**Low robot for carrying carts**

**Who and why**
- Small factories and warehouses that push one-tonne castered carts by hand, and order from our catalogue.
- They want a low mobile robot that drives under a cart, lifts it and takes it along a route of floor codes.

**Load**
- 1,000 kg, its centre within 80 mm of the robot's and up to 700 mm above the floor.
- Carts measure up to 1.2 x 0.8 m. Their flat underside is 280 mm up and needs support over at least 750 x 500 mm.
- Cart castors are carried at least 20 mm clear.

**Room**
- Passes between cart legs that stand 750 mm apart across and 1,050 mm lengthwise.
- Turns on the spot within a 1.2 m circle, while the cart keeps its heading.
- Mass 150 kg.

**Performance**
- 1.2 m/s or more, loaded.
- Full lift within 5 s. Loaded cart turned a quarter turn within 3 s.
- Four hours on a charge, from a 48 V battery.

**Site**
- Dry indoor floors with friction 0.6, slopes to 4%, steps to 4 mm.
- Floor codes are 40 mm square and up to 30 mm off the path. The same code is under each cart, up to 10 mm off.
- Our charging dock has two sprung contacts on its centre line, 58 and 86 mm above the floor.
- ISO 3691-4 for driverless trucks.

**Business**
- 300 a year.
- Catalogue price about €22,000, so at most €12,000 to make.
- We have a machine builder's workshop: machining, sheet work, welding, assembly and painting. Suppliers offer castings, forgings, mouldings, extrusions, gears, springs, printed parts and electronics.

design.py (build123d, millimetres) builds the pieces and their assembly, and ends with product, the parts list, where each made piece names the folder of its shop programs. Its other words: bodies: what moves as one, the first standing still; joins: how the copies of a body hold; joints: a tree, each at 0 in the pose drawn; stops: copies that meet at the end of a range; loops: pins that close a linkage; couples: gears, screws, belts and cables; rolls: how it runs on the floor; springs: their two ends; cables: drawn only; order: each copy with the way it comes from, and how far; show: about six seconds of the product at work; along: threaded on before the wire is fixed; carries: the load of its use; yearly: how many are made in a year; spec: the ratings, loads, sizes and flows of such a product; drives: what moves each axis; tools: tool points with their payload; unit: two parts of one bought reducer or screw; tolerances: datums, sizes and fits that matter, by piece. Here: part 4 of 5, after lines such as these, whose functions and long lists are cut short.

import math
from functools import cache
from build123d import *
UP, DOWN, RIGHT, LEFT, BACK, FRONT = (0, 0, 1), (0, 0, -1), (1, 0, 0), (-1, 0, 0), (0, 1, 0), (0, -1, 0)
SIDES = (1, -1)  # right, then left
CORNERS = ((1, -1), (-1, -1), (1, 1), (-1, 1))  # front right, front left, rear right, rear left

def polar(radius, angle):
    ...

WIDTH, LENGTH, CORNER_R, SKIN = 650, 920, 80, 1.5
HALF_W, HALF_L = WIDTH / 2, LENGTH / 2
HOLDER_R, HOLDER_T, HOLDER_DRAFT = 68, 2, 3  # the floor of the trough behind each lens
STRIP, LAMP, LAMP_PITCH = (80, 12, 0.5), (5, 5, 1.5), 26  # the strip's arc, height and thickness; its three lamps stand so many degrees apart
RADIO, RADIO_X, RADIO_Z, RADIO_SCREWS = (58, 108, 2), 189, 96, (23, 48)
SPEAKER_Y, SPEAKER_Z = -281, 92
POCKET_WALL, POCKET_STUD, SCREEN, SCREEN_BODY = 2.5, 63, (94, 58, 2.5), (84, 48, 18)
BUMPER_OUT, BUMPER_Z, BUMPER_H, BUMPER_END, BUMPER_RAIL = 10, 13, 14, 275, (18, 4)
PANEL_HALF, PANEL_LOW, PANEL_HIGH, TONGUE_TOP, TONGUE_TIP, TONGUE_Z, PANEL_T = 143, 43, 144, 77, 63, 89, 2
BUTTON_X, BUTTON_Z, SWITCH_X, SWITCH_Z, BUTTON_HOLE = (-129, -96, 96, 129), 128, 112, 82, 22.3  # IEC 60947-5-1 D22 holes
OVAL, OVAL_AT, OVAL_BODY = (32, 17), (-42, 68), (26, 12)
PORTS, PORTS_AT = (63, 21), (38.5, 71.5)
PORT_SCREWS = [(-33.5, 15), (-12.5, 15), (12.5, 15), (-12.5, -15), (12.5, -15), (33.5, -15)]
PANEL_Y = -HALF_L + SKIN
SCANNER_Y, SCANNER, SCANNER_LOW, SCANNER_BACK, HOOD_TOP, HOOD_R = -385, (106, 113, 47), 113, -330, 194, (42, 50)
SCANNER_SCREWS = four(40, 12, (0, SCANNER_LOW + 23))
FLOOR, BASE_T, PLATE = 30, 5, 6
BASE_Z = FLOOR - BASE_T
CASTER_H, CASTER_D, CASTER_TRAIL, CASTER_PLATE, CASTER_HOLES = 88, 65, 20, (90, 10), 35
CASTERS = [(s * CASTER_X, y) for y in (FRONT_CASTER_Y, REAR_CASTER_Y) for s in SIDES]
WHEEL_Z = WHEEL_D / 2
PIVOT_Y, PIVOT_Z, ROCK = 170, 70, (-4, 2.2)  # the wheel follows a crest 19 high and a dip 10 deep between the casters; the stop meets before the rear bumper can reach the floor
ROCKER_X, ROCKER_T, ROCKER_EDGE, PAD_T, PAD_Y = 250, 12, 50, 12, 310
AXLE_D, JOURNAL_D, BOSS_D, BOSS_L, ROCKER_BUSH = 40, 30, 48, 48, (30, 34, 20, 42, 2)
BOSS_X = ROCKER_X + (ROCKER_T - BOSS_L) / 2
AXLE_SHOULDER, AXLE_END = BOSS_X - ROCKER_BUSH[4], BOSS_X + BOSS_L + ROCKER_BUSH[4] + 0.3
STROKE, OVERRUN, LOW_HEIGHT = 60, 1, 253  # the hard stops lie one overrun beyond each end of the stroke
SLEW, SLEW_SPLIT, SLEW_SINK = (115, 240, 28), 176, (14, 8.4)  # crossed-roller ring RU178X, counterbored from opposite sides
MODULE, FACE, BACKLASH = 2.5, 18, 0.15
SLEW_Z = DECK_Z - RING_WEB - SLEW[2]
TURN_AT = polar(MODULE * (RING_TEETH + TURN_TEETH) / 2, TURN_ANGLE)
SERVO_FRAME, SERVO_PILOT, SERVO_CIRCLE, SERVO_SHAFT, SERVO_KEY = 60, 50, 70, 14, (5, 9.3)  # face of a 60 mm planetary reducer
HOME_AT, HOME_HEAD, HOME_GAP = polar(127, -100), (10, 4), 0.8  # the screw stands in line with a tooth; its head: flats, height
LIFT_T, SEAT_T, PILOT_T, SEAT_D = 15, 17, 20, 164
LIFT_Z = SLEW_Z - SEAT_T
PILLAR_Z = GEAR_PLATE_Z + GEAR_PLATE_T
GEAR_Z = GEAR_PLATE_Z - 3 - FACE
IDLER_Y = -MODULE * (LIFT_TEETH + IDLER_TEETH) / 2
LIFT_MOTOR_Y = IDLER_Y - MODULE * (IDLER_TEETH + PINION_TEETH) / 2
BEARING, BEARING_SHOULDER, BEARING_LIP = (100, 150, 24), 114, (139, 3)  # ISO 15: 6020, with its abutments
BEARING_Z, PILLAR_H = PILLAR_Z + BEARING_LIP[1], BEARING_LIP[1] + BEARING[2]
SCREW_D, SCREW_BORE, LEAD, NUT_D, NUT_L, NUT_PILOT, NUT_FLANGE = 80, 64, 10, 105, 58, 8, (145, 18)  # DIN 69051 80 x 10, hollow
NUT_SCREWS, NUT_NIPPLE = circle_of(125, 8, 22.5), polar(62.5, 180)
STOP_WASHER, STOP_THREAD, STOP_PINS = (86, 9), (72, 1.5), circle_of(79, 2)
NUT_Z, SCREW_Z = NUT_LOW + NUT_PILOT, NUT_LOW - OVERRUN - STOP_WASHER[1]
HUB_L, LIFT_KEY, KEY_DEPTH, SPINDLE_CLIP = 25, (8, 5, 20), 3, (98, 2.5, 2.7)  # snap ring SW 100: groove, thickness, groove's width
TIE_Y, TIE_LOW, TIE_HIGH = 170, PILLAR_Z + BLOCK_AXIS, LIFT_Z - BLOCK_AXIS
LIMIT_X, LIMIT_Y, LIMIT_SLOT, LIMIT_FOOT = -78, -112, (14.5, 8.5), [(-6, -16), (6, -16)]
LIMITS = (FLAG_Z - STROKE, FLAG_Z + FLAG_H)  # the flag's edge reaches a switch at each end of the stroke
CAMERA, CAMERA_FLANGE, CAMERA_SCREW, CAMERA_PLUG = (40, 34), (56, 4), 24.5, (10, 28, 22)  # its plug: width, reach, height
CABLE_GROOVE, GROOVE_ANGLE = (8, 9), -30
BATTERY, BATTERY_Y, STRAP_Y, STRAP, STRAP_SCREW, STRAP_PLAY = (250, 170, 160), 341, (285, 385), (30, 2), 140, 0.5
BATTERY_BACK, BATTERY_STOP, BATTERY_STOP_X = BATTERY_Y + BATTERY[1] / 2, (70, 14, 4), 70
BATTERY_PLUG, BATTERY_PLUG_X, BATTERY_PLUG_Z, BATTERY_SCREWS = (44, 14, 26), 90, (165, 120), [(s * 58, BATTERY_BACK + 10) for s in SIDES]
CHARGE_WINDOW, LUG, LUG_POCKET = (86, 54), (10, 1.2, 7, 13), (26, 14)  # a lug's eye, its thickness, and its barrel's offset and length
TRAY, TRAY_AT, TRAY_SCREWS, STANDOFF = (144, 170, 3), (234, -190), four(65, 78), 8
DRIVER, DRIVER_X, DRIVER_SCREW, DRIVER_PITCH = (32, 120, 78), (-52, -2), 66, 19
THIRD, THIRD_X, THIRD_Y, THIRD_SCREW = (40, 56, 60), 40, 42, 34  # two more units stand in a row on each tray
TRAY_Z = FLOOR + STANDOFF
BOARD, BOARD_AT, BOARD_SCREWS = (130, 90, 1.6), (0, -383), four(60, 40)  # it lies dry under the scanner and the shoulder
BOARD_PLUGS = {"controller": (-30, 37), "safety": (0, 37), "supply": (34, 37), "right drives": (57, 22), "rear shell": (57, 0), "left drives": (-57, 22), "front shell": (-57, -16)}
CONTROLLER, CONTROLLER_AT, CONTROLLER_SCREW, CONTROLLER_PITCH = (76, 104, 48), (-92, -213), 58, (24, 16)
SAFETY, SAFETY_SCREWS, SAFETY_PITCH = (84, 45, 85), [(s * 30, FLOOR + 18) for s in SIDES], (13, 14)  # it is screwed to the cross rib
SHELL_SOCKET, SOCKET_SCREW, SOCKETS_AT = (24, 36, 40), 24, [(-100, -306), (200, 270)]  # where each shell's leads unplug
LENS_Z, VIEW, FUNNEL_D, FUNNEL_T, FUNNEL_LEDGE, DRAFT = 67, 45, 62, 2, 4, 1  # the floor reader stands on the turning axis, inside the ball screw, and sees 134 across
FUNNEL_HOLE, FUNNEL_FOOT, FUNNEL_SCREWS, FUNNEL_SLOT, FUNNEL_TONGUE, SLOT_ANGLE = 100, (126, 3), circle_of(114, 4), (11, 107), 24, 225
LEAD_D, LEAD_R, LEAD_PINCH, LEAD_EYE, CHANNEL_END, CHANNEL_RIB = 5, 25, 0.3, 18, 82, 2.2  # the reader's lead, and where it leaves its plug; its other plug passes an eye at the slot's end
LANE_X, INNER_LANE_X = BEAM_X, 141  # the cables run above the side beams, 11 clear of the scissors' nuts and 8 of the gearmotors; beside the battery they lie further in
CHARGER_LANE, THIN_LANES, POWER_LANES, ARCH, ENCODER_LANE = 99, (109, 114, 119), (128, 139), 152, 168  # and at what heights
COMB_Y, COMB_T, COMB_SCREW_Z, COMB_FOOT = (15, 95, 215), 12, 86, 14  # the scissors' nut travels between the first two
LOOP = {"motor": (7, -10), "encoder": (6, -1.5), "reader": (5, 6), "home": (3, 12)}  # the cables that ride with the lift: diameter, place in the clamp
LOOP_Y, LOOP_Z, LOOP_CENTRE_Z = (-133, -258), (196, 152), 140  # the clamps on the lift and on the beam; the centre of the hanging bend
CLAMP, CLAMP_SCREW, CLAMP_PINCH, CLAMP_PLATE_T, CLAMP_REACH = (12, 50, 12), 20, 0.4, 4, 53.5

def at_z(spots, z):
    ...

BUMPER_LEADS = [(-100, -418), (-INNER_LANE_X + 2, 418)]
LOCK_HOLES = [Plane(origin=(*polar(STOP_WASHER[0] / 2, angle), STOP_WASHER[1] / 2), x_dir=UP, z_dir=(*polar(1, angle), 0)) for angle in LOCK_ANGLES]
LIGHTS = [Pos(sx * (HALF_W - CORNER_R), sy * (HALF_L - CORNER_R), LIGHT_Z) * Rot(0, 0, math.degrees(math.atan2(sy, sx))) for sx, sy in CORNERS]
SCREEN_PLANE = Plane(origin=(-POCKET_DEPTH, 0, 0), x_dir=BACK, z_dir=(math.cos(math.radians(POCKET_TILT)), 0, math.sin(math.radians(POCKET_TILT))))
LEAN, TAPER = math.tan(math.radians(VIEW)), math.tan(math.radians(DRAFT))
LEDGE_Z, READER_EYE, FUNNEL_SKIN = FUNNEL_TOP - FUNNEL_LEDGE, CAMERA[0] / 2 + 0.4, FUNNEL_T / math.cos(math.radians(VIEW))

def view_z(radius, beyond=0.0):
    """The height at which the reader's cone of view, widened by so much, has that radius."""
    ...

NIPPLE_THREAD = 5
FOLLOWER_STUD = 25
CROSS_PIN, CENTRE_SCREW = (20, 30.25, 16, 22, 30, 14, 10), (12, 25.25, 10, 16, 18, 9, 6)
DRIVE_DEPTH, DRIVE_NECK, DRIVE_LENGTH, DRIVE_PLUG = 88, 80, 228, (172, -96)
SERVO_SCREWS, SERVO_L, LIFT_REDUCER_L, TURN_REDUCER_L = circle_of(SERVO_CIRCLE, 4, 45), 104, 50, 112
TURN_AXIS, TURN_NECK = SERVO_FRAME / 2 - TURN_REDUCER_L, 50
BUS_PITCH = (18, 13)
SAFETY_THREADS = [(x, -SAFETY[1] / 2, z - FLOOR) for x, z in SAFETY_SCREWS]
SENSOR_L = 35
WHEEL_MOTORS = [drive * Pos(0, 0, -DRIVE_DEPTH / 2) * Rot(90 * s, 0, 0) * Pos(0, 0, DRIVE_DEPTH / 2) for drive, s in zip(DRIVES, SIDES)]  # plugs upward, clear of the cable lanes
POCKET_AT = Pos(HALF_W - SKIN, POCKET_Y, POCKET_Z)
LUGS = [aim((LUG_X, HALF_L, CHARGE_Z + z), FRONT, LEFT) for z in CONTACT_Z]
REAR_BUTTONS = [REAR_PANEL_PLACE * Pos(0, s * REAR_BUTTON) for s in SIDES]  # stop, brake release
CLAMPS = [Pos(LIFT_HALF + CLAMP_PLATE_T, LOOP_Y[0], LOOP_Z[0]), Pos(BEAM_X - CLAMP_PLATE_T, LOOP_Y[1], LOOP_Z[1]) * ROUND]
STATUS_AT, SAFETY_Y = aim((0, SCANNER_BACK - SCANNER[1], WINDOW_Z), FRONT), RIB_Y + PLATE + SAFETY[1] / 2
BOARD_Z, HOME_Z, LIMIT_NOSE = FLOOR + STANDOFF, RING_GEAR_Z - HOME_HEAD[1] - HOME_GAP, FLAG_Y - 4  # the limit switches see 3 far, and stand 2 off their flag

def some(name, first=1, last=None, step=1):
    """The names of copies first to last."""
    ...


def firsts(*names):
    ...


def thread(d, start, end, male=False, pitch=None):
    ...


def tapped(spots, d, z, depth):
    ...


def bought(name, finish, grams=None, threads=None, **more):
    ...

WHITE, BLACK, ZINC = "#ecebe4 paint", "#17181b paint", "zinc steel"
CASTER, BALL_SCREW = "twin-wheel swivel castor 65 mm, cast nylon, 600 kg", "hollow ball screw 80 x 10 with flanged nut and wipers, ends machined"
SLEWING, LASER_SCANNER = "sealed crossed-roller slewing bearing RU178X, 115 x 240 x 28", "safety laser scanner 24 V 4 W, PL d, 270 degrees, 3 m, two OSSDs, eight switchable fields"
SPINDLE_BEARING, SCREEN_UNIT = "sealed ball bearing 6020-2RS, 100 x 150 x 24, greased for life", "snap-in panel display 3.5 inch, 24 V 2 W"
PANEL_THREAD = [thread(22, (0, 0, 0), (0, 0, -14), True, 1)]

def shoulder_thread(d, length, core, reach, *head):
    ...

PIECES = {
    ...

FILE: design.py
    "Ball nut": bought(BALL_SCREW, "steel", 2550, tapped([NUT_NIPPLE], 6, NUT_FLANGE[1], 8)),
    "Spring pin": bought("slotted spring pin ISO 8752 3 x 10, heavy duty", "blackened steel", 0.3),
    "Swivel bearing": bought("spherical plain thrust bearing GE15-AW, 15 x 42 x 15, maintenance-free", "steel", 130),
    "Slide washer": bought("thrust washer 16 x 30 x 1.5, steel with a PTFE face", "steel", 6),
    "Centre screw": bought("shoulder screw ISO 7379 12 x 25, M10", "blackened steel", 48, shoulder_thread(*CENTRE_SCREW)),
    "Centre washer": {"bought": "DIN137 M12"},
    "Grease nipple": bought("grease nipple DIN 71412 B, M6, 45 degrees", ZINC, 6, [thread(6, (0, 0, 0), (0, 0, -NIPPLE_THREAD), True)]),
    "Slewing inner ring": bought(SLEWING, "steel", 2900, [thread(6, (0, SLEW[0] / 2, SLEW[2] / 2), (0, SLEW[0] / 2 + 8, SLEW[2] / 2))]),
    "Slewing outer ring": bought(SLEWING, "steel", 3900),
    "Spindle inner ring": bought(SPINDLE_BEARING, "steel", 600), "Spindle outer ring": bought(SPINDLE_BEARING, "steel", 700),
    "Idler inner ring": {"bought": "BEARING 6203"}, "Idler outer ring": {"bought": "BEARING 6203"},
    "Spindle circlip": bought("plain circlip for shafts SW 100, 2.5 x 3.4", "blackened steel", 20, flexible=True),
    "Lift key": bought("low parallel key DIN 6885-3 8 x 5 x 20", "steel", 6),
    "Idler circlip": bought("circlip DIN 471 17 x 1", "blackened steel", 1, flexible=True),
    "Pinion circlip": bought("circlip DIN 471 14 x 1", "blackened steel", 1, flexible=True),
    "Idler washer": {"bought": "ISO7089 M12"}, "Idler nut": {"bought": "ISO4032 M12"},
    "Gear plate dowel": {"bought": "ISO2338 8x24"}, "Pillar dowel": {"bought": "ISO2338 6x20"}, "Screw dowel": {"bought": "ISO2338 8x24"},
    "Pinion dowel": {"bought": "ISO2338 5x16"}, "Deck dowel": {"bought": "ISO2338 6x16"},
    "Rocker bush": bought("flanged plain bush 30 E7 x 34 x 20, bronze with solid lubricant", "bronze", 40),
    "Tie bush": bought("flanged plain bush 20 E7 x 24 x 16, bronze with solid lubricant", "bronze", 22),
    "Bar bush": bought("plain bush 20 E7 x 24 x 14, bronze with solid lubricant", "bronze", 17),
    "Thrust washer": bought("thrust washer 20 x 36 x 1.5, bronze", "bronze", 9),
    "Axle washer": bought("shaft end washer 10.5 x 40 x 4", ZINC, 37),
    "Cam follower": bought("sealed needle cam follower CF12, 30 mm, 9.8 kN static", "steel", 95, [thread(12, (0, 0, -12), (0, 0, -FOLLOWER_STUD), True, 1.5)]),
    "Follower nut": {"bought": "ISO4035 M12x1.5"},
    "Cross pin": bought("shoulder screw ISO 7379 20 x 30, M16", "blackened steel", 180, shoulder_thread(*CROSS_PIN)),
    "Cross pin washer": {"bought": "ISO7089 M16"}, "Cross pin nut": {"bought": "ISO7040 M16"},
    "Weld stud": bought("weld stud ISO 13918 PT M3 x 8, aluminium", "aluminium", 0.2, [thread(3, (0, 0, 0.8), (0, 0, 8), True)], material="aluminium 5052-H32"),
    "Stud nut": {"bought": "ISO4032 M3"}, "Stud washer": bought("large washer ISO 7093 M3", ZINC, 0.3),
    **{name: {"bought": "CLINCH M3"} for name in ("Wall nut", "Panel nut")}, **{name: {"bought": "CLINCH M4"} for name in ("Rim nut", "Tray nut", "Hatch nut")},
    "Guard nut": {"bought": "CLINCH M6"}, "Reader nut": {"bought": "INSERT M3x4"},
    "Charge block washer": {"bought": "ISO7089 M5"}, "Charge block nut": {"bought": "ISO7040 M5"},
    "Cable lug": bought("right-angle ring lug M5, 4 mm2, tinned copper", "chrome", 3), "Lug washer": bought("conical spring washer DIN 6796 M5", ZINC, 1),
    "Grommet": bought("push-in rubber grommet for a 12 mm hole in 5 mm plate", "black rubber", 1.5),
    "Tray post": bought("hexagon spacer M4 x 8, male and female", ZINC, 3, [thread(4, (0, 0, 0), (0, 0, -BASE_T), True), *tapped([(0, 0)], 4, STANDOFF, 6.5)]),
    "Board post": bought("hexagon spacer M3 x 8, male and female", "brass", 2, [thread(3, (0, 0, 0), (0, 0, -BASE_T), True), *tapped([(0, 0)], 3, STANDOFF, 6.5)]),
    "Battery": bought("LiFePO4 battery pack 48 V 24 Ah, 72 A and 150 A for 10 s, with protection board, thermistor, CAN, two separately switched charge ports and a fuse at each plug", "#27466e paint", 12000),
    "Servo driver": bought("servo driver 48 V, 20 A rated, 60 A peak, CAN, two-channel safe torque off and safe brake output with inputs of their own, sin/cos encoder loop-through", BLACK, 380),
    "Contactor": bought("DC contactor 150 A with mirror contact, coil 24 V 4 W", "black plastic", 230),
    "Bus block": bought("distribution unit 48 V 150 A with four 40 A slow fuses, and a 22 ohm precharge resistor with its relay", "black plastic", 220),
    "Shunt regulator": bought("shunt regulator 57 V with braking resistor, 2 kJ a stop", "aluminium", 250),
    "Safety controller": bought("sealed safety controller 24 V 8 W, PL e, with test pulses, two 8k2 edge inputs, two sin/cos encoder inputs and sixteen safe outputs", "dark grey paint", 450,
                                [thread(4, (x, y, z), (x, y + 8, z)) for x, y, z in SAFETY_THREADS]),
    "Shell socket": bought("sealed keyed connector with its plug, 2 x 25 A and 16 x 5 A", "black plastic", 50),
    "Converter": bought("DC/DC converter 48 V to 24 V 8 A, with remote on", "aluminium", 300),
    "Controller": bought("sealed vehicle controller 24 V 20 W with inertial unit, Ethernet switch, CAN and WiFi", "dark grey paint", 600),
    "Code reader": bought("code reading camera 24 V 3 W with ring light, 90 degrees, 100 frames a second", "black plastic", 110),
    "Scanner body": bought(LASER_SCANNER, "light grey paint", 520, [thread(5, (x, SCANNER_BACK, z), (x, SCANNER_BACK - 10, z)) for x, z in SCANNER_SCREWS]),
    "Scanner hood": bought(LASER_SCANNER, "#101113 plastic", 140), "Scanner display": bought(LASER_SCANNER, "#101113 plastic", 10), "Status screw": bought(LASER_SCANNER, ZINC, 0.1),
    "Proximity switch": bought("inductive proximity switch M8 x 1, 3 mm range, 24 V", "chrome", 15, [thread(8, (0, 0, 0), (0, 0, -SENSOR_L), True, 1)]),
    "Home switch": bought("flush inductive proximity switch M8 x 1, 1.5 mm range, 24 V", "chrome", 15, [thread(8, (0, 0, 0), (0, 0, -SENSOR_L), True, 1)]),
    "Switch nut": {"bought": "ISO4035 M8x1"}, "Home screw": {"bought": "ISO4017 M6x8"},
    "Red button": bought("lit push button 22 mm, red, 24 V", "#ff3038 plastic", 30, PANEL_THREAD),
    "Green button": bought("lit push button 22 mm, green, 24 V", "#3cf08a plastic", 30, PANEL_THREAD),
    "Plain button": bought("push button 22 mm, two make contacts, 24 V 3 A", "chrome", 30, PANEL_THREAD),
    "Stop button": bought("emergency stop switch 22 mm, two break contacts, 24 V 3 A", "#c4162e plastic", 35, PANEL_THREAD),
    "Main switch": bought("rotary on-off switch 22 mm, 60 V 10 A", "#202226 plastic", 45, PANEL_THREAD),
    "Button nut": bought("ring nut M22 x 1", "steel", 6, [thread(22, (0, 0, 0), (0, 0, 4), pitch=1)]),
    "Oval socket": bought("snap-in two-pole socket 60 V 20 A, for the hand charger", "light grey plastic", 12),
    "Port block": bought("panel socket block, USB and two RJ45", "#d8dad8 plastic", 35, tapped(PORT_SCREWS, 2.5, -PANEL_T, 4)),
    "Antenna": bought("self-adhesive WiFi patch antenna", "black plastic", 10),
    "Light strip": bought("self-adhesive RGB LED strip 24 V 1 W, three lamps", "white plastic", 6),
    "Speaker": bought("speaker 44 mm 3 W with adhesive ring", "black plastic", 30),
    "Display": bought(SCREEN_UNIT, "dark grey plastic", 80), "Display glass": bought(SCREEN_UNIT, "#dfe8ff plastic", 8),
    "Bumper": bought("safety switch edge 10 x 14 on its rail, 24 V, normally open with 8k2 end resistor, bent to order", "#2e2a28 rubber", 300),
    "Static chain": bought("anti-static drag chain with eye", ZINC, 3),
}
for name in ("Shell screw", "Front screw", "Window screw", "Port screw", "Ring screw", "Battery hatch screw", "Charge block screw"):
    PIECES[name]["finish"] = ZINC
PIECES["Lift plate"]["threads"] = [thread(8, (*HOME_AT, 0), (*HOME_AT, LIFT_T), pitch=1)]
PIECES["Stop washer"]["threads"] = [thread(STOP_THREAD[0], (0, 0, 0), (0, 0, STOP_WASHER[1]), pitch=STOP_THREAD[1])]

HANDS = ("right", "left")
PLACES = ("front right", "front left", "rear right", "rear left")
BODIES = {"frame": ["Base plate-1"]}
for k, hand in enumerate(HANDS, 1):
    BODIES[f"{hand} rocker"] = [*[f"{name}-{k}" for name in ("Rocker plate", "Rocker boss", "Caster pad", "Wheel reducer", "Wheel motor", "Spring screw")], f"Caster plate-{k + 2}",
                                *some("Rocker bush", 2 * k - 1, 2 * k), *some("Reducer screw", 4 * k - 3, 4 * k), *some("Rear caster screw", 4 * k - 3, 4 * k)]
    BODIES[f"{hand} wheel"] = [f"Wheel hub-{k}", f"Tyre-{k}", f"Wheel flange-{k}", *some("Wheel screw", 6 * k - 5, 6 * k)]
for k, place in enumerate(PLACES, 1):
    BODIES[f"{place} swivel"], BODIES[f"{place} caster"] = [f"Caster fork-{k}"], [f"Caster wheel-{k}"]
BODIES |= {
    "lift": [*firsts("Lift plate", "Ball screw", "Stop washer", "Swivel bearing", "Slide washer", "Centre washer", "Centre screw", "Skirt", "Limit flag", "Turn reducer", "Turn motor", "Slewing inner ring", "Code reader"),
             *firsts("Guard floor", "Guard band", "Guard nut", "Clamp plate", "Cable clamp"), *some("Clamp plate screw", 1, 2), *some("Clamp screw", 1, 2), *some("Grease nipple", 3, 4),
             *some("Spring pin", 1, 3), *some("Screw dowel", 1, 2), *some("Skirt screw", 1, 3), *some("Flag screw", 1, 2), *some("Turn motor screw", 1, 8), *some("Slewing screw", 1, 12), *some("Reader screw", 1, 2), *some("Guard screw", 1, 3),
             *some("Pivot block", 3, 4), *some("Tie bush", 3, 4), *some("Roller rail", 3, 4), *some("Upper guide screw", 1, 8), "Home switch-1", "Switch nut-3"],
    "turntable": [*firsts("Deck", "Deck mat", "Deck ring", "Ring gear", "Slewing outer ring", "Home screw"), *some("Deck screw", 1, 12), *some("Deck dowel", 1, 2), *some("Ring screw", 1, 8)],
    "turn pinion": [*firsts("Turn pinion", "Turn motor shaft", "Pinion dowel"), *some("Pinion screw", 1, 7)],
    "lift nut": [*firsts("Spindle", "Ball nut", "Spindle inner ring", "Lift key", "Lift gear", "Spindle circlip", "Grease nipple"), *some("Ball nut screw", 1, 8)],
    "idler": firsts("Idler gear", "Idler outer ring"),
    "lift pinion": firsts("Lift pinion", "Lift motor shaft", "Pinion circlip"),
    "inner scissor": ["Tie shaft-1", *[c for name in ("Scissor bar", "Bar bush", "Cam follower", "Follower nut", "Cross pin", "Thrust washer", "Cross pin washer", "Cross pin nut") for c in some(name, 1, 2)]],
    "outer scissor": ["Upper tie shaft-1", *[c for name in ("Scissor bar", "Bar bush", "Cam follower", "Follower nut") for c in some(name, 3, 4)]],
}


def joined(how, one, others):
    return [[other, one, how] for other in others]


JOINS = [
    # Chassis, rockers and scissors: MAG fillets; the seams under the gear plate are dressed flush. Shells and guard: TIG seams, ground smooth. Studs: capacitor discharge.
    *joined("weld", "Base plate-1", [*some("Side beam", 1, 2), *firsts("Cross rib", "Axle beam"), *some("Bearer", 1, 2), *some("Caster seat", 1, 2), *some("Shell tab", 1, 10), *some("Panel tab", 1, 2), *some("Battery stop", 1, 2)]),
    *[j for k in (1, 2) for j in joined("weld", f"Side beam-{k}", ["Cross rib-1", "Axle beam-1", f"Stub axle-{k}", f"Caster seat-{k}", f"Bearer-{k}"])],
    *joined("weld", "Axle beam-1", [*some("Stub axle", 1, 2), *some("Bearer", 1, 2)]),
    *[j for k in (1, 2) for j in joined("weld", f"Rocker plate-{k}", [f"Rocker boss-{k}", f"Caster pad-{k}"])],
    *joined("weld", "Tie shaft-1", some("Scissor bar", 1, 2)), *joined("weld", "Upper tie shaft-1", some("Scissor bar", 3, 4)),
    *joined("weld", "Front wall-1", ["Shoulder-1", "Front rim-1", *some("Weld stud", 1, 4)]),
    *[j for k in (1, 2) for j in joined("weld", f"Upper wall-{k}", firsts("Shoulder", "Front rim"))],
    *joined("weld", "Rear wall-1", ["Rear rim-1", *some("Weld stud", 5, 6)]),
    ["Guard band-1", "Guard floor-1", "weld"],
    *[j for seat, nuts in (("Front wall-1", some("Wall nut", 1, 8)), ("Rear wall-1", some("Wall nut", 9, 10) + some("Hatch nut", 1, 4)), ("Front rim-1", some("Rim nut", 1, 6)),
                           ("Rear rim-1", some("Rim nut", 7, 12)), ("Rear panel-1", some("Panel nut", 1, 2)), ("Guard band-1", some("Guard nut")),
                           ("Driver tray-1", some("Tray nut", 1, 8)), ("Driver tray-2", some("Tray nut", 9, 16)), ("Reader stand-1", some("Reader nut", 1, 2))) for j in joined("press", seat, nuts)],
    *[j for k in (1, 2) for j in joined("press", f"Rocker boss-{k}", some("Rocker bush", 2 * k - 1, 2 * k))],
    *[[f"{seat}-{k}", f"{bush}-{k}", "press"] for seat, bush in (("Scissor bar", "Bar bush"), ("Pivot block", "Tie bush")) for k in range(1, 5)],
    ["Spindle-1", "Spindle inner ring-1", "press"], ["Idler gear-1", "Idler outer ring-1", "press"], ["Turn pinion-1", "Pinion dowel-1", "press"],
    *joined("press", "Ring gear-1", some("Deck dowel", 1, 2)),
    *joined("press", "Gear plate-1", some("Pillar dowel", 1, 2)), *joined("press", "Ball screw-1", some("Screw dowel", 1, 2)),
    *[j for seat in firsts("Stop washer", "Ball screw") for j in joined("press", seat, some("Spring pin", 1, 3))],
    *[[f"Bearer-{k}", f"Gear plate dowel-{k}", "press"] for k in (1, 2)],
    *[[f"Tyre-{k}", f"Wheel hub-{k}", "overmould"] for k in (1, 2)],
    ["Deck mat-1", "Deck-1", "glue"], ["Display glass-1", "Display-1", "glue"], ["Scanner bezel-1", "Shoulder-1", "glue"],
    *joined("glue", "Front wall-1", ["Speaker-1", *some("Light lens", 1, 2)]), *joined("glue", "Rear wall-1", some("Light lens", 3, 4)),
    *[j for k in range(1, 5) for j in joined("glue", f"Light holder-{k}", [f"Light strip-{k}", f"Light lens-{k}"])], *[[f"Antenna-{k}", f"Radio window-{k}", "glue"] for k in (1, 2)],
    ["Oval socket-1", "Control panel-1", "snap"], ["Display-1", "Display pocket-1", "snap"],
]


def hinge(name, on, at, axis, **more):
    return {"name": name, "type": "hinge", "on": on, "moves": name, "at": list(at), "axis": list(axis), **more}


JOINTS = [
    # The floor sets the rockers: they move only where it is uneven.
    *[hinge(f"{hand} rocker", "frame", (s * (BOSS_X + BOSS_L / 2), PIVOT_Y, PIVOT_Z), RIGHT, range=list(ROCK), holds_by="load") for hand, s in zip(HANDS, SIDES)],
    *[hinge(f"{hand} wheel", f"{hand} rocker", (s * ROCKER_X, 0, WHEEL_Z), RIGHT) for hand, s in zip(HANDS, SIDES)],
    *[hinge(f"{place} swivel", on, (*spot, CASTER_H - 6), UP) for place, spot, on in zip(PLACES, CASTERS, ("frame", "frame", "right rocker", "left rocker"))],
    *[hinge(f"{place} caster", f"{place} swivel", (x, y + CASTER_TRAIL, CASTER_D / 2), RIGHT) for place, (x, y) in zip(PLACES, CASTERS)],
    {"name": "lift", "type": "slide", "on": "frame", "moves": "lift", "at": [0, 0, NUT_Z], "axis": list(UP), "range": [-STROKE - OVERRUN, OVERRUN]},
    hinge("turntable", "lift", (0, 0, SLEW_Z + SLEW[2] / 2), UP),
    hinge("turn pinion", "lift", (*TURN_AT, LIFT_Z), UP),
    hinge("lift nut", "frame", (0, 0, BEARING_Z + BEARING[2] / 2), UP),
    hinge("idler", "frame", (0, IDLER_Y, GEAR_Z + FACE / 2), UP),
    hinge("lift pinion", "frame", (0, LIFT_MOTOR_Y, PILLAR_Z), UP),
    hinge("inner scissor", "frame", (0, TIE_Y, TIE_LOW), RIGHT),
    hinge("outer scissor", "lift", (0, TIE_Y, TIE_HIGH), RIGHT),
]


def put(names, way=UP, travel=60):
    return {"put": [names] if isinstance(names, str) else names, "from": list(way), "travel": travel}


def each_side(name, count, travel=40, first=1):
    """Copies that go on from the right, then as many from the left."""
    return [put(some(name, first + k * count, first + (k + 1) * count - 1), (s, 0, 0), travel) for k, s in enumerate(SIDES)]


def group(name, first, *steps):
    return {"group": name, "steps": [{"put": [first] if isinstance(first, str) else first}, *steps]}


def rocker_steps(k, s):
    out, inside = (s, 0, 0), (-s, 0, 0)
    return [
        group(f"rocker {k}", f"Rocker plate-{k}", put(f"Rocker boss-{k}", out), put(f"Caster pad-{k}", DOWN), put(f"Rocker bush-{2 * k - 1}", inside, 30), put(f"Rocker bush-{2 * k}", out, 30),
              put([f"Wheel reducer-{k}", f"Wheel motor-{k}", f"Wheel flange-{k}"], inside, 80), put(some("Reducer screw", 4 * k - 3, 4 * k), out, 40)),
        {"put": [f"@rocker {k}"], "path": [[s * (AXLE_END - AXLE_SHOULDER + 1), 0, 0], [0, 0, 200]]},
        put(f"Axle washer-{k}", out, 20), put(f"Axle screw-{k}", out, 35),
        # The tread is moulded on its hub.
        group(f"wheel {k}", f"Wheel hub-{k}", {"put": [f"Tyre-{k}"], "in_place": "poured"}), put(f"@wheel {k}", out, 80), put(some("Wheel screw", 6 * k - 5, 6 * k), out, 60),
    ]


def scissor_half(name, shaft, first):
    return group(name, shaft, *each_side("Scissor bar", 1, 60, first), *each_side("Bar bush", 1, 20, first))


SCREEN_WAY = tuple(SCREEN_PLANE.z_dir)
LIGHT_WAYS = [polar(-1, math.degrees(math.atan2(sy, sx))) + (0,) for sx, sy in CORNERS]
ORDER = [
    # The chassis is welded and coated.
    {"put": ["Base plate-1"]}, put("Axle beam-1"), put(some("Bearer", 1, 2)), put(some("Side beam", 1, 2), UP, 100), put("Cross rib-1", UP, 100), put(some("Caster seat", 1, 2), UP, 100),
    *[{"put": [f"Stub axle-{k}"], "path": [[s * (PLATE + 1), 0, 0], [0, 0, 60]]} for k, s in enumerate(SIDES, 1)],
    put([*some("Shell tab", 1, 10), *some("Panel tab", 1, 2), *some("Battery stop", 1, 2)]),
    put(some("Grommet", 1, 2), UP, 15), put(some("Spring seat screw", 1, 2), UP, 15),
    # The lift is built on the bench.
    group("pillar", "Pillar-1", put(firsts("Spindle outer ring", "Spindle inner ring"), UP, 40), put("Pillar cap-1", UP, 20), put("Spindle-1", UP, 80)),
    group("idler", "Idler gear-1", put(firsts("Idler outer ring", "Idler inner ring"), DOWN, 25), put("Idler axle-1", UP, 30), put("Idler circlip-1", DOWN, 10)),
    # The stop washer is tightened on its shoulder with medium threadlocker. With the nut run up to the collar and the track covered, the foot is drilled through the washer's holes, deburred and pinned.
    group("ball screw", firsts("Ball screw", "Ball nut"), put("Stop washer-1", DOWN, 20), *[put(f"Spring pin-{k}", hole.z_dir, 15) for k, hole in enumerate(LOCK_HOLES, 1)],
          put("Grease nipple-1", UP, 20), put(some("Screw dowel", 1, 2), UP, 20), put("Swivel bearing-1", UP, 25)),
    scissor_half("inner scissor", "Tie shaft-1", 1), scissor_half("outer scissor", "Upper tie shaft-1", 3),
    *[group(f"pivot {k}", f"Pivot block-{k}", put(f"Tie bush-{k}", LEFT if k % 2 else RIGHT, 25)) for k in range(1, 5)],
    group("scissors", "@inner scissor", put("@outer scissor", UP, 200), put(some("Thrust washer", 1, 2), BACK, 50), put("Cross pin-1", LEFT, 55), put("Cross pin-2", RIGHT, 55),
          *each_side("Cross pin washer", 1, 25), *each_side("Cross pin nut", 1, 25), put(some("Cam follower", 1, 3, 2), RIGHT, 30), put(some("Cam follower", 2, 4, 2), LEFT, 30),
          put(some("Follower nut", 1, 3, 2), LEFT, 15), put(some("Follower nut", 2, 4, 2), RIGHT, 15), *[put(f"@pivot {k}", RIGHT if k % 2 else LEFT, 25) for k in range(1, 5)],
          *each_side("Roller rail", 1, 25), *each_side("Roller rail", 1, 25, 3)),
    group("lift plate", "Lift plate-1", put("Skirt-1", DOWN, 20), put(some("Skirt screw", 1, 3), DOWN, 80), put("Limit flag-1", DOWN, 20), put(some("Flag screw", 1, 2), DOWN, 20),
          put("Home switch-1", DOWN, 30), put("Switch nut-3", DOWN, 25), put(firsts("Turn reducer", "Turn motor", "Turn motor shaft"), DOWN, 60), put(some("Turn motor screw", 1, 8), UP, 30),
          put("Clamp plate-1", RIGHT, 10), put(some("Clamp plate screw", 1, 2), RIGHT, 15), put("Cable clamp-1", RIGHT, 15), put(some("Clamp screw", 1, 2), RIGHT, 20)),
    group("lift", "Gear plate-1", put(some("Pillar dowel", 1, 2), UP, 20), put("Grease nipple-2", UP, 15), put("@pillar"), put(some("Pillar screw", 1, 6), UP, 70), {"put": ["Lift key-1"], "path": [[KEY_DEPTH + 1, 0, 0], [0, 0, -40]]},
          put("Lift gear-1", DOWN, 45),
          put("Spindle circlip-1", DOWN, 15), put("@idler", DOWN, 45), put("Idler washer-1", UP, 25), put("Idler nut-1", UP, 25),
          put(firsts("Lift reducer", "Lift motor", "Lift motor cap", "Lift motor shaft"), UP, 50), put(some("Lift motor screw", 1, 4), DOWN, 40), put("Lift pinion-1", DOWN, 30), put("Pinion circlip-1", DOWN, 10),
          put("@ball screw", UP, 100), put(some("Ball nut screw", 1, 8), UP, 60), put("@scissors", UP, 200), put(some("Lower guide screw", 1, 8), DOWN, 35),
          put("Limit bracket-1", UP, 20), put(some("Limit bracket screw", 1, 2), UP, 20), put(some("Switch nut", 4, 5), BACK, 10), put(some("Proximity switch", 1, 2), FRONT, 25), put(some("Switch nut", 1, 2), FRONT, 30),
          put("Slide washer-1", UP, 20), put("@lift plate", UP, 130), put(some("Upper guide screw", 1, 8), UP, 35), put("Centre washer-1", UP, 20), put("Centre screw-1", UP, 55)),
    put("Clamp plate-2", LEFT, 10), put(some("Clamp plate screw", 3, 4), LEFT, 15), put("Cable clamp-2", LEFT, 15), put(some("Clamp screw", 3, 4), LEFT, 20),
    put(some("Gear plate dowel", 1, 2), UP, 90), put("@lift", UP, 200), put(some("Gear plate screw", 1, 8), UP, 220),
    put(some("Cable comb", 1, 6), UP, 100), *each_side("Comb screw", 3, 25),
    # The running gear goes on.
    put(some("Rocker spring", 1, 2), UP, 20),  # each is held at its fitted length by a tie until its rocker is on
    *rocker_steps(1, 1), *rocker_steps(2, -1), put(some("Spring screw", 1, 2), UP, 30),
    *[put([f"Caster plate-{k}", f"Caster fork-{k}", f"Caster wheel-{k}"], DOWN, 100) for k in range(1, 5)], put([*some("Front caster screw", 1, 8), *some("Rear caster screw", 1, 8)], DOWN, 100),
    # The electrics go in.
    *[group(f"tray {k}", f"Driver tray-{k}", put(some("Tray nut", 8 * k - 7, 8 * k), DOWN, 10)) for k in (1, 2)],
    put("Safety controller-1", UP, 200), put(some("Safety screw", 1, 2), FRONT, 20),
    put([*some("Tray post", 1, 8), *some("Board post", 1, 4)], UP, 15), put(["@tray 1", "@tray 2"], UP, 120), put("Safety board-1", UP, 45), put([*some("Tray screw", 1, 8), *some("Board screw", 1, 4)], UP, 20),
    put([*some("Servo driver", 1, 4), *firsts("Converter", "Shunt regulator", "Contactor", "Bus block", "Controller"), *some("Shell socket", 1, 2)], UP, 180), put(some("Driver screw", 1, 16), UP, 180),
    put([*some("Controller screw", 1, 2), *some("Socket screw", 1, 4)], UP, 60), put(some("Battery strap", 1, 2), UP, 160), put(some("Strap screw", 1, 4), UP, 20),
    group("floor reader", "Reader stand-1", put(some("Reader nut", 1, 2), UP, 10), put("Code reader-2", UP, 40), put(some("Reader screw", 3, 4), UP, 20)),
    put("@floor reader", DOWN, 100), put(some("Reader stand screw", 1, 4), DOWN, 20),
    group("scanner", "Scanner stand-1", put([*firsts("Scanner body", "Scanner hood", "Scanner display"), *some("Status screw", 1, 4)], FRONT, 30), put(some("Scanner screw", 1, 4), BACK, 20)),
    put("@scanner", UP, 200), put(some("Scanner stand screw", 1, 2), UP, 20),
    # The turntable's guard and pinion follow.
    group("guard", "Guard floor-1", put("Guard band-1", UP, 20), put("Guard nut-1", FRONT, 10), put("Grease nipple-4", FRONT, 15)), put("@guard", UP, 50), put(some("Guard screw", 1, 3), UP, 20),
    put("Code reader-1", UP, 20), put(some("Reader screw", 1, 2), UP, 40), group("turn pinion", "Turn pinion-1", put("Pinion dowel-1", DOWN, 20)),
    put("@turn pinion", UP, 45), put(some("Pinion screw", 1, 7), UP, 35),
    # The shells are welded, coated and dressed, and slide on from the ends.
    group("panel", "Control panel-1", put([*firsts("Red button", "Green button", "Stop button", "Main switch", "Oval socket"), *some("Plain button", 1, 2)], FRONT, 50), put(some("Button nut", 1, 6), BACK, 45),
          put("Port block-1", BACK, 20), put(some("Port screw", 1, 6), FRONT, 15)),
    *[group(f"radio {k}", f"Radio window-{k}", put(f"Antenna-{k}", BACK, 10)) for k in (1, 2)],
    *[group(f"light {k}", f"Light holder-{k}", *[put(f"{name}-{k}", tuple(-Vector(way)), 40) for name in ("Light strip", "Light lens")]) for k, way in enumerate(LIGHT_WAYS, 1)],
    *[group(f"{end} rim", f"{end.capitalize()} rim-1", put(some("Rim nut", first, first + 5), DOWN, 10)) for end, first in (("front", 1), ("rear", 7))],
    group("front shell", "Front wall-1", put(some("Wall nut", 1, 8), BACK, 10), put("Shoulder-1", FRONT, 400), put(some("Upper wall", 1, 2)), put("@front rim", UP, 20), put(some("Weld stud", 1, 4), BACK, 20),
          put("Scanner bezel-1", FRONT, 110), put("@panel", BACK, 40), put(some("Stud washer", 1, 4), BACK, 15), put(some("Stud nut", 1, 4), BACK, 15), put(["@radio 1", "@radio 2"], FRONT, 15), put(some("Window screw", 1, 8), FRONT, 15),
          put("@light 1", LIGHT_WAYS[0], 40), put("@light 2", LIGHT_WAYS[1], 40), put("Speaker-1", LEFT, 20)),
    group("display", "Display pocket-1", put(firsts("Display", "Display glass"), SCREEN_WAY, 60)),
    group("rear panel", "Rear panel-1", put(some("Panel nut", 1, 2), FRONT, 10), put(["Stop button-2", "Plain button-3"], BACK, 50), put(some("Button nut", 7, 8), FRONT, 45)),
    group("rear shell", "Rear wall-1", put(some("Wall nut", 9, 10), RIGHT, 10), put(some("Hatch nut", 1, 4), FRONT, 10), put("@rear rim", UP, 20), put(some("Weld stud", 5, 6), LEFT, 20), put("@display", LEFT, 20),
          put(some("Stud washer", 5, 6), LEFT, 15), put(some("Stud nut", 5, 6), LEFT, 15), put("@rear panel", FRONT, 30), put(some("Window screw", 11, 12), BACK, 15),
          put("Service cover-1", LEFT, 10), put(some("Window screw", 9, 10), LEFT, 15), put("@light 3", LIGHT_WAYS[2], 40), put("@light 4", LIGHT_WAYS[3], 40)),
    put("@front shell", FRONT, 480), put("@rear shell", BACK, 480), *each_side("Shell screw", 4, 15), put(some("Shell screw", 9, 10), BACK, 15), put(some("Front screw", 1, 2), FRONT, 15),
    # The battery slides in through the rear wall, and its hatch closes behind it.
    put("Battery-1", BACK, 230), {"put": some("Battery screw", 1, 2), "path": [[0, 0, 10], [0, 40, 0]]},
    group("battery hatch", "Charge block-1", put(some("Charge contact", 1, 2), BACK, 20), put(some("Contact screw", 1, 4), FRONT, 30), put(some("Cable lug", 1, 2), FRONT, 20), put(some("Lug washer", 1, 2), FRONT, 20),
          put(some("Lug screw", 1, 2), FRONT, 25), put("Battery hatch-1", BACK, 20), put(some("Charge block screw", 1, 2), BACK, 30), put(some("Charge block washer", 1, 2), FRONT, 15), put(some("Charge block nut", 1, 2), FRONT, 15)),
    put("@battery hatch", BACK, 40), put(some("Battery hatch screw", 1, 4), BACK, 15),
    put(firsts("Front cover", "Rear cover"), UP, 120), put(some("Cover screw", 1, 12), UP, 15),
    put([*some("Bumper", 1, 2), *firsts("Static chain", "Motor hatch")], DOWN, 20), put([*some("Bumper screw", 1, 10), *some("Hatch screw", 1, 2), "Chain screw-1"], DOWN, 30),
    # The deck is bolted to its gear and bearing on the bench and goes on last; the bearing's inner screws are reached through its eye.
    group("ring gear", "Ring gear-1", put("Home screw-1", DOWN, 20)),
    group("deck", firsts("Slewing inner ring", "Slewing outer ring"), put("Grease nipple-3", FRONT, 15), put("@ring gear", UP, 50), put(some("Deck dowel", 1, 2), UP, 20),
          put("Deck-1", UP, 30), put(some("Deck screw", 1, 12), DOWN, 50), put(firsts("Deck mat", "Deck ring"), UP, 20), put(some("Ring screw", 1, 8), UP, 20)),
    put("@deck", UP, 60), put(some("Slewing screw", 1, 12), UP, 70),
]

# 48 V, 72 A and 150 A for 10 s: battery (fuses and protection board inside) -> 2 x 16 mm2 -> contactor, 150 A -> bus block -> a 40 A slow fuse and 2 x 6 mm2 to each driver.
#   Both wheels at peak torque and full speed take 96 A, all four motors at their rating 58 A, the converter 4 A. The bus block's resistor charges the drivers for 1 s
#   before the contactor closes. The shunt regulator burns what a full battery can't take in braking.
#   The dock's contacts and the hand charger's socket each have a port of their own on the battery, fused at 20 A, which is dead until it finds its charger; only one opens at a time.
# 24 V, 8 A: battery, fused at 10 A -> converter, switched on by the main switch -> safety board, fused at 5 A -> controller with what it feeds 30 W, safety controller with scanner and contactor 16 W,
#   drivers' logic and brakes 2 x 20 W, and lights 4 W. The controller feeds the readers, switches, display, red lamp and speaker.
# Stops, ISO 3691-4, category 3, PL d: all are made by the safety controller. It reads both contacts of each stop button and plain button with test pulses, each bumper's 8k2 resistor (pressed, crushed or cut: stop),
#   the scanner's two OSSDs, and both wheels' safety encoders, which the outer drivers loop through to it unchanged. Each driver has two torque-off and two brake lines, in a cable that holds no supply.
#   The scanner and the stop buttons start the safety ramp, 0.7 m/s2, watched through the encoders; torque goes off and the brakes close at standstill, after 2.4 s, or at once if the ramp is missed (SS1).
#   From 1.5 m/s that is 0.23 m in 0.15 s of response and 1.61 m of ramp, at 64 N m a wheel downhill. With a tenth more, 85 to the bumper, 100 for the scanner's error and 150 for a foot, it needs 2.36 m from the scanner's axis.
#   The safety controller picks the field by the measured speed: 2.5 m long at 1.5 m/s, 1.4 at 1.0 and 0.7 at 0.5; 0.5 long and narrow, to pass between a trolley's legs, only at 0.3 m/s or less.
#   A bumper takes the torque off and closes the brakes at once, within 0.06 s (stop category 0). The rear has no field, so the robot turns on the spot to go back, and reverses only onto its dock
#   or off a bumper, held to 0.05 m/s: 2 mm to switch, 3 of response and 1 of braking use 6 of the edge's 10.
#   After a scanner stop the robot goes on by itself, 2 s after the field is clear. A stop button or a bumper also opens the contactor, whose mirror contact is read back, and latches until the green button is pressed.
# Recovery: while the right plain button is held, the robot creeps away from a pressed bumper at 0.05 m/s, or lowers its load. The left and the rear plain button ask the safety controller to open the wheel brakes for pushing;
#   no wire leads from them to a coil. It does so only at standstill with the torque off, and only if both contacts, seen open before, close within 0.5 s of each other. It closes the brakes again when the button is let go,
#   after 30 s, above 0.3 m/s (backward 0.05), or on any stop button, bumper or field that trips anew. With a flat battery the hand charger gives the power.
# Wheel motors, 750 W, 19 A rated and 56 A peak: the outer driver on their side. Turn motor, 400 W, 10 A: the inner right one. Lift motor, 400 W, 10 A: the inner left one.
#   Each has a motor and brake cable and an encoder cable; only its driver's safe brake output feeds a brake. CAN and 24 V reach each pair of drivers in one cable from the board.
# The lift's two limit switches and the deck's home switch end on the controller. Scanner, readers and ports: Ethernet.
# Each shell's leads unplug from above, at its shell socket and on top of the two controllers; those of the battery hatch unplug at the battery. From the rear socket one eight-core cable takes both rear buttons to the safety controller.
# The four cables that ride with the lift are of chain quality, and hang in a U between two clamps, bent at 7.5 diameters or more; its foot sinks by half the stroke.
# Three combs on each side hold the cables past the lift and the gearmotors; elsewhere they are tied in bundles, and the ties are not drawn
POWER, MOTOR, SIGNAL, DATA = "#c8501e rubber", "#e07a1a rubber", "black rubber", "#2f8f5b rubber"

def cable(d, finish, *corners, moves=("frame", 0)):
    """A cable along corners (x, y, z), bent at three diameters, or (x, y, z, radius). moves: the body that carries its first points, and how many."""
    points = [Vector(*tuple(corner)[:3]) for corner in corners]
    ways = [(b - a).normalized() for a, b in zip(points, points[1:])]
    through = [(points[0], ways[0])]
    for corner, here, before, after in zip(corners[1:], points[1:], ways, ways[1:]):
        reach = (*corner, 3.05 * d)[3] * math.tan(math.radians(before.get_angle(after)) / 2)
        through += [(here - before * reach, before), (here + after * reach, after)]
    through.append((points[-1], ways[-1]))
    return {"d": d, "finish": finish, "through": [[moves[0] if k < moves[1] else "frame", list(p), list(way)] for k, (p, way) in enumerate(through)]}


def rise(end, z):
    """Corners straight up from an end."""
    return [end, (*end[:2], z)]


def drop(end, z):
    return rise(end, z)[::-1]


def link(d, finish, start, z, *turns, end):
    """A cable that rises from one socket, runs at one height round the turns (x, y), and drops into another."""
    return cable(d, finish, *rise(start, z), *at_z(turns, z), *drop(end, z))


def in_clamp(name, k, z=None):
    """Where a cable lies in the lift's clamp (0) or the beam's (1), or above or below that."""
    d, y = LOOP[name]
    return *tuple((CLAMPS[k] * Pos(d / 2 - CLAMP_PINCH, y)).position)[:2], z or LOOP_Z[k]


def looped(name, carried, fixed):
    """A cable that rides with the lift along the first corners, hangs in a U between the clamps, and goes on along the others."""
    d, (a, b) = LOOP[name][0], (Vector(in_clamp(name, k, LOOP_CENTRE_Z)) for k in (0, 1))
    upper = cable(d, SIGNAL, *carried, in_clamp(name, 0, LOOP_Z[0] - CLAMP[2] / 2), moves=("lift", math.inf))
    foot = ["frame", list((a + b) / 2 - Vector(0, 0, (a - b).length / 2)), list((b - a).normalized())]
    return {**upper, "through": [*upper["through"], foot, *cable(d, SIGNAL, b, *fixed)["through"]]}


def on_board(name):
    return BOARD_AT[0] + BOARD_PLUGS[name][0], BOARD_AT[1] + BOARD_PLUGS[name][1], BOARD_Z + BOARD[2]


def on_driver(s, which, socket, half=0):
    """Inner (0) or outer (1) driver; its sockets from the front are bus, signals, torque off with brake, encoder out, encoder in and motor."""
    return s * (TRAY_AT[0] + DRIVER_X[which]), TRAY_AT[1] + DRIVER_PITCH * (socket - 2.5) + 4.5 * half, TRAY_Z + TRAY[2] + DRIVER[2] + 4


def on_third(s, end, x=0.0, y=0.0):
    """On the front (-1) or rear (1) unit beside the drivers: converter and shunt regulator on the right, bus block and contactor on the left."""
    return s * (TRAY_AT[0] + THIRD_X) + x, TRAY_AT[1] + end * THIRD_Y + y, TRAY_Z + TRAY[2] + THIRD[2]


def on_bus(column, row):
    return on_third(-1, -1, BUS_PITCH[0] * (column - 0.5), BUS_PITCH[1] * (row - 1.5))


def on_controller(column, row):
    return CONTROLLER_AT[0] + CONTROLLER_PITCH[0] * (column - 1), CONTROLLER_AT[1] + CONTROLLER_PITCH[1] * (row - 2.5), FLOOR + CONTROLLER[2] + 4


def on_safety(column, row):
    return SAFETY_PITCH[0] * (column - 2.5), SAFETY_Y + SAFETY_PITCH[1] * (row - 1), FLOOR + SAFETY[2] + 4


def on_socket(k, column, row):
    """On the front (0) or the rear (1) shell socket."""
    return SOCKETS_AT[k][0] + 8 * (column - 1.5), SOCKETS_AT[k][1] + 12 * (row - 0.5), FLOOR + SHELL_SOCKET[2]


def on_battery(s, row, x=0, z=0):
    """The outer (or, with x = -1, the inner) end of a plug on the battery's right (1) or left (-1), in its upper (0) or lower (1) row."""
    return s * (BATTERY_PLUG_X + (x or 1) * BATTERY_PLUG[0] / 2), REAR_Y, BATTERY_PLUG_Z[row] + z


def along(s, start, z, x=LANE_X):
    """Corners from a battery plug, past the battery to a lane beside the lift, and forward in it."""
    inner = s * INNER_LANE_X
    return [start, (inner, REAR_Y, start[2]), (inner, STRAP_Y[1], start[2]), (inner, STRAP_Y[0], z), (s * x, COMB_Y[2] + 20, z), (s * x, -60, z)]


def from_rear(column, z):
    """Corners from the rear shell socket, forward along the right side and into the trunk."""
    start = on_socket(1, column, 0)
    return [*rise(start, z), *at_z([(LANE_X, start[1] - 20), (LANE_X, -60), (OUTER_LANE_X, -100), (OUTER_LANE_X, TRUNK_Y)], z)]


def from_panel(x, z, tail=36):
    """Corners out of the back of a button or switch."""
    return [(x, PANEL_Y + tail, z), (x, PANEL_Y + tail + 16, z)]


def on_light(k, end, z):
    """Corners from one end (1 or -1) of a light strip, out of its holder along the wall, and up."""
    r = HOLDER_R + 2
    start, bend = (tuple((LIGHTS[k] * place).position) for place in (Pos(*polar(r, end * (STRIP[0] / 2 - 1))), Rot(0, 0, end * 45) * Pos(r, end * 14)))
    return [start, *rise(bend, z)]


def on_wheel_motor(k, s, outer):
    """Corners out of a wheel motor's outer (1) or inner (-1) plug."""
    return [tuple((WHEEL_MOTORS[k] * Pos(x, 10 * outer * s, DRIVE_PLUG[1])).position) for x in (DRIVE_PLUG[0], DRIVE_PLUG[0] - 22)]


def on_bumper(k, end):
    """Corners of the front (-1) or rear (1) bumper's lead, from its rail to under its grommet."""
    x, y = BUMPER_LEADS[k]
    return [(x, end * (HALF_L - BUMPER_RAIL[0] - reach), z) for reach, z in ((0, BASE_Z - 2), (3, BASE_Z - 2), (12, BASE_Z - 8))] + [(x, y, BASE_Z - 8)]


TRUNK_Y, REAR_Y, OUTER_LANE_X = -314, BATTERY_BACK + BATTERY_PLUG[1] / 2, 161
LIFT_PLUG, TURN_PLUG = (-SERVO_FRAME / 2 - 12, LIFT_MOTOR_Y, PILLAR_Z + LIFT_REDUCER_L + 50), (TURN_AT[0], TURN_AT[1] - TURN_NECK - 26, LIFT_Z + TURN_AXIS + SERVO_FRAME / 2 + 12)
GROOVE_Z, SCREEN_TAIL = LIFT_Z + CABLE_GROOVE[1] + 2.5, [tuple((POCKET_AT * SCREEN_PLANE.location * Pos(0, 0, -z)).position) for z in (SCREEN_BODY[2], 48)]
LEAD_Z, LEAD_BEYOND = BASE_Z + LEAD_D / 2, FUNNEL_SKIN * (1 + LEAD_D / 2 / FUNNEL_T)
IN_CHANNEL = [(LEAD_R, LENS_Z + CAMERA[1] - CAMERA_PLUG[2]), (LEAD_R + 0.7, view_z(LEAD_R + 0.7, LEAD_BEYOND)), (LEAD_BEYOND + LEAN * (LENS_Z - LEAD_Z), LEAD_Z)]  # the floor reader's lead: radius, height
REAR_TAILS = [[tuple((place * Pos(0, 0, -z)).position) for z in (tail, tail + 16)] for place, tail in zip(REAR_BUTTONS, (42, 36))]

CABLES = [
    # 48 V
    cable(8, POWER, *along(-1, on_battery(-1, 0, z=6), POWER_LANES[1]), (-LANE_X, -85, POWER_LANES[1]), *drop(on_third(-1, 1, y=12), POWER_LANES[1])),
    cable(8, SIGNAL, *along(-1, on_battery(-1, 0, z=-6), POWER_LANES[0]), *at_z([(-LANE_X, -85), (-304, -125), (-304, -170)], POWER_LANES[0]), *drop(on_bus(0, 3), POWER_LANES[0])),
    link(8, POWER, on_third(-1, 1, y=-12), 128, end=on_bus(1, 3)),
    link(8, POWER, on_bus(0, 2), ARCH, end=on_driver(-1, 1, 0)),
    link(8, POWER, on_bus(1, 1), ARCH, (-225, -272), end=on_driver(-1, 0, 0)),
    link(8, POWER, on_bus(1, 0), ARCH, (-235, TRUNK_Y + 5), (170, TRUNK_Y + 5), end=on_driver(1, 0, 0)),
    link(8, POWER, on_bus(0, 0), ARCH, (-250, TRUNK_Y - 4), (220, TRUNK_Y - 4), end=on_driver(1, 1, 0, -1)),
    link(6, POWER, on_driver(1, 1, 0, 1), 143, end=on_third(1, 1)),
    cable(6, POWER, *along(1, on_battery(1, 0, z=6), POWER_LANES[0]), *at_z([(LANE_X, -85), (302, -125), (302, -180)], POWER_LANES[0]), *drop(on_third(1, -1, 10, 16), POWER_LANES[0])),
    *[cable(4, POWER, *[tuple((lug * Pos(LUG[2] + 1.5, 0, z)).position) for z in (LUG[3], HALF_L - REAR_Y)], (30, REAR_Y, BATTERY_PLUG_Z[1] + 6 * k), on_battery(1, 1, -1, 6 * k)) for lug, k in zip(LUGS, (-1, 1))],
    cable(6, POWER, (OVAL_AT[0], PANEL_Y + 16, OVAL_AT[1]), (OVAL_AT[0], -420, OVAL_AT[1]), (-84, -420, OVAL_AT[1]), (-96, -375, 95), *drop(on_socket(0, 2, 0), 95)),
    cable(6, POWER, *along(-1, on_battery(-1, 1, z=-5), CHARGER_LANE, INNER_LANE_X), (-INNER_LANE_X, -270, CHARGER_LANE), *drop(on_socket(0, 0, 1), CHARGER_LANE)),
    # Motors with their brakes, and encoders
    *[cable(d, finish, *on_wheel_motor(k, s, outer), (s * (LANE_X + 20), 75, z + 16), (s * LANE_X, COMB_Y[0] + 25, z), (s * LANE_X, -70, z), (on_driver(s, 1, 0)[0], -98, z), *drop(on_driver(s, 1, socket), z), moves=(f"{hand} rocker", 3))
      for k, (s, hand) in enumerate(zip(SIDES, HANDS)) for d, finish, outer, socket, z in ((8, MOTOR, -1, 5, ARCH), (6, DATA, 1, 4, ENCODER_LANE))],
    *[cable(d, finish, *[(x, LIFT_PLUG[1] + y, LIFT_PLUG[2]) for x in (LIFT_PLUG[0], -120)], *drop(on_driver(-1, 0, socket), LIFT_PLUG[2])) for d, finish, y, socket in ((7, MOTOR, 9, 5), (6, DATA, -9, 4))],
    *[looped(name, [*rise((TURN_PLUG[0], TURN_PLUG[1] + y, TURN_PLUG[2]), z), (in_clamp(name, 0)[0], TURN_PLUG[1] + y + 15, z), in_clamp(name, 0, z)], [in_clamp(name, 1, over), *drop(on_driver(1, 0, socket), over)])
      for name, y, z, over, socket in (("motor", 9, 224, 181, 5), ("encoder", -9, 234, 190, 4))],
    # 24 V and CAN
    cable(6, SIGNAL, *rise(on_third(1, -1, 0, -16), 124), (TRAY_AT[0] + THIRD_X, -346, 124), (130, -346, 124), (95, -346, 70), *drop(on_board("supply"), 70)),
    cable(4, SIGNAL, *rise(on_driver(-1, 0, 1, -1), 137), (-160, -240, 137), (-160, -300, 137), (-140, -352, 112), (-100, -361, 62), *drop(on_board("left drives"), 62)),
    cable(4, SIGNAL, *rise(on_driver(1, 0, 1, -1), 137), (205, -250, 137), (205, -361, 132), (130, -361, 115), (95, -361, 62), *drop(on_board("right drives"), 62)),
    *[link(4, SIGNAL, on_driver(s, 0, 1, 1), 137, end=on_driver(s, 1, 1, 1)) for s in SIDES],
    cable(5, SIGNAL, *rise(on_board("controller"), 70), (-30, -308, 70), (-68, -280, 127), *drop(on_controller(1, 1), 127)),
    cable(4, SIGNAL, *along(-1, on_battery(-1, 1, z=7), THIN_LANES[2]), (-LANE_X, -165, THIN_LANES[2]), *drop(on_controller(0, 4), THIN_LANES[2])),
    # Stops
    cable(4, SIGNAL, *rise(on_board("safety"), 62), (-7, -298, 62), (-7, -298, 135), *drop(on_safety(2, 0), 135)),
    cable(5, SIGNAL, (SCANNER[0] / 2, -350, 140), (72, -350, 140), (72, TRUNK_Y - 2, 140), (20, TRUNK_Y + 8, 140), *drop(on_safety(3, 0), 140)),
    cable(4, SIGNAL, *from_panel(-SWITCH_X, SWITCH_Z, 42), (-SWITCH_X, -370, 133), (-70, -320, 133), *drop(on_safety(0, 0), 133)),
    cable(4, SIGNAL, *from_rear(0, THIN_LANES[0]), (110, TRUNK_Y, THIN_LANES[0]), (60, -304, 133), (36, -296, 133), *drop(on_safety(5, 0), 133)),
    cable(4, SIGNAL, *REAR_TAILS[0], *drop(on_socket(1, 1, 1), REAR_TAILS[0][1][2])),
    cable(3, SIGNAL, *on_bumper(0, -1), (*BUMPER_LEADS[0], 48), (-76, -340, 48), (-76, -308, 48), (-76, -308, 141), *drop(on_safety(1, 0), 141)),
    cable(3, SIGNAL, *on_bumper(1, 1), (*BUMPER_LEADS[1], THIN_LANES[0]), *at_z([(7 - INNER_LANE_X, STRAP_Y[1]), (7 - INNER_LANE_X, STRAP_Y[0]), (-LANE_X, COMB_Y[2] + 20), (-LANE_X, -215)], THIN_LANES[0]),
          (-LANE_X, -229, 150), (-50, -229, 150), *drop(on_safety(1, 2), 150)),
    *[cable(3, SIGNAL, *from_panel(x, BUTTON_Z), (x - 10, -330, z), (45, -305, z), (26, -290, z), *drop(on_safety(4, row), z)) for x, row, z in ((BUTTON_X[2], 0, 146), (BUTTON_X[3], 2, 158))],
    link(4, SIGNAL, on_driver(-1, 0, 2, -1), 144, (-140, -213), (-60, -213), end=on_safety(0, 2)),
    link(4, SIGNAL, on_driver(1, 0, 2, -1), 143, (200, -215), (200, -303), (44, -303), (44, -280), end=on_safety(5, 1)),
    link(5, DATA, on_driver(-1, 1, 3), 178, (-150, -200), (-70, SAFETY_Y), end=on_safety(0, 1)),
    cable(5, DATA, *rise(on_driver(1, 1, 3), 164), *at_z([(202, -224), (120, -306), (on_safety(3, 1)[0], -306)], 164), *drop(on_safety(3, 1), 144)),
    cable(3, SIGNAL, *from_panel(BUTTON_X[1], BUTTON_Z), (-86, -330, 160), (-40, -300, 160), *drop(on_safety(1, 1), 160)),
    *[link(4, SIGNAL, on_driver(s, 0, 2, 1), 137, end=on_driver(s, 1, 2, 1)) for s in SIDES],
    link(4, SIGNAL, on_bus(0, 1), 158, (-255, -200), (-60, -222), end=on_safety(2, 2)),
    link(4, SIGNAL, on_bus(1, 2), 118, (-254, -205), end=(*on_third(-1, 1, 14)[:2], TRAY_Z + TRAY[2] + THIRD[2] - 6)),
    link(4, DATA, on_controller(2, 4), 137, (-46, -222), (-46, -240), (10, -236), end=on_safety(5, 2)),
    # Sensors
    *[cable(3, SIGNAL, (LIMIT_X, LIMIT_NOSE - SENSOR_L, z), (LIMIT_X, LIMIT_NOSE - SENSOR_L - 10, z), (on_controller(column, 5)[0], -158, z + lift), *drop(on_controller(column, 5), z + lift)) for column, z, lift in zip((1, 2), LIMITS, (15, 0))],
    looped("home", [(*HOME_AT, HOME_Z - SENSOR_L), (*HOME_AT, 212), (24, -104, 212), (116, -104, 212), (146, -92, 212), in_clamp("home", 0, 212)],
           [in_clamp("home", 1, 170), (108, TRUNK_Y, 170), (-60, TRUNK_Y, 170), (-104, -230, 153), *drop(on_controller(1, 4), 153)]),
    cable(5, DATA, (-20, -350, SCANNER_LOW), (-20, -350, 90), (-20, -312, 90), (-56, -280, 112), *drop(on_controller(2, 1), 112)),
    cable(LEAD_D, DATA, *[(*polar(r, SLOT_ANGLE), z) for r, z in (*IN_CHANNEL, (92, LEAD_Z), (130, FLOOR + 8))],
          (-116, -140, FLOOR + 8), (-116, -140, 105), *drop(on_controller(0, 5), 105)),
    looped("reader", [(*polar(r, GROOVE_ANGLE), z) for r, z in ((CAMERA_PLUG[1], LIFT_Z + PILOT_T + 10), (37, LIFT_Z + PILOT_T + 10), (49, GROOVE_Z), (165, GROOVE_Z))] + [in_clamp("reader", 0, 226)],
           [in_clamp("reader", 1, 177), (112, TRUNK_Y + 6, 177), (-50, TRUNK_Y + 6, 177), (-56, -240, 165), *drop(on_controller(2, 3), 165)]),
    # Panels, display, sound, radio and lights
    cable(4, DATA, *SCREEN_TAIL, *drop(on_socket(1, 3, 1), SCREEN_TAIL[1][2])),
    cable(4, DATA, *from_rear(3, THIN_LANES[2]), (-56, TRUNK_Y, THIN_LANES[2]), (-58, -250, 135), *drop(on_controller(2, 2), 135)),
    *[cable(5, DATA, *[(PORTS_AT[0] + (k - 1) * PORTS[0] / 3, y, PORTS_AT[1]) for y in (PANEL_Y + 23, -386 + 6 * k)], (-74 - 6 * (2 - k), -386 + 6 * k, PORTS_AT[1]), (on_controller(k, 0)[0], -325, 108),
            *drop(on_controller(k, 0), 108)) for k in range(3)],
    cable(3, SIGNAL, *from_panel(BUTTON_X[0], BUTTON_Z), (BUTTON_X[0], -245, BUTTON_Z), *drop(on_controller(0, 2), BUTTON_Z)),
    cable(4, SIGNAL, *from_panel(SWITCH_X, SWITCH_Z, 42), (60, -398, 100), (-78, -398, 100), (-78, -345, 88), *drop(on_socket(0, 3, 0), 88)),
    cable(5, SIGNAL, *rise(on_board("front shell"), 58), (-122, -399, 58), (-136, -340, 88), (-132, -282, 88), (-104, -263, 88), *drop(on_socket(0, 2, 1), 88)),
    cable(4, SIGNAL, *REAR_TAILS[1], *drop(on_socket(1, 0, 1), REAR_TAILS[1][1][2])),
    cable(4, SIGNAL, *from_rear(1, THIN_LANES[1]), (125, TRUNK_Y - 10, THIN_LANES[1]), (125, -383, 58), *drop(on_board("rear shell"), 58)),
    cable(2.5, SIGNAL, *[(-RADIO_X, y, 110) for y in (SKIN - HALF_L + 1.5, -400)], (-135, -340, 122), (-124, -260, 122), *drop(on_controller(0, 1), 122)),
    cable(2.5, SIGNAL, *[(RADIO_X, y, 110) for y in (SKIN - HALF_L + 1.5, -420)], (170, -385, 135), (120, TRUNK_Y - 4, 130), (-100, TRUNK_Y - 4, 130), (-100, -240, 138), *drop(on_controller(1, 2), 138)),
    cable(3, SIGNAL, (HALF_W - SKIN - 16, SPEAKER_Y, SPEAKER_Z - 2), *rise((297, SPEAKER_Y, SPEAKER_Z - 2), 132), (270, TRUNK_Y - 4, 132), (240, TRUNK_Y - 4, 125), (-106, TRUNK_Y - 4, 125), (-104, -228, 132), *drop(on_controller(1, 3), 132)),
    cable(3, SIGNAL, *on_light(0, -1, 104), *on_light(1, 1, 104)[::-1]),
    cable(3, SIGNAL, *on_light(1, -1, 114), (-150, -335, 114), *drop(on_socket(0, 0, 0), 114)),
    cable(3, SIGNAL, *on_light(3, -1, 202), *on_light(2, 1, 202)[::-1]),
    cable(3, SIGNAL, *on_light(2, -1, 100), (285, 385, 150), *drop(on_socket(1, 2, 1), 150)),
]

product = {
    "name": "Low-profile jacking mobile robot, 1,000 kg",
    "yearly": 300,
    "pieces": PIECES,
    "bodies": BODIES,
    "joins": JOINS,
    "joints": JOINTS,
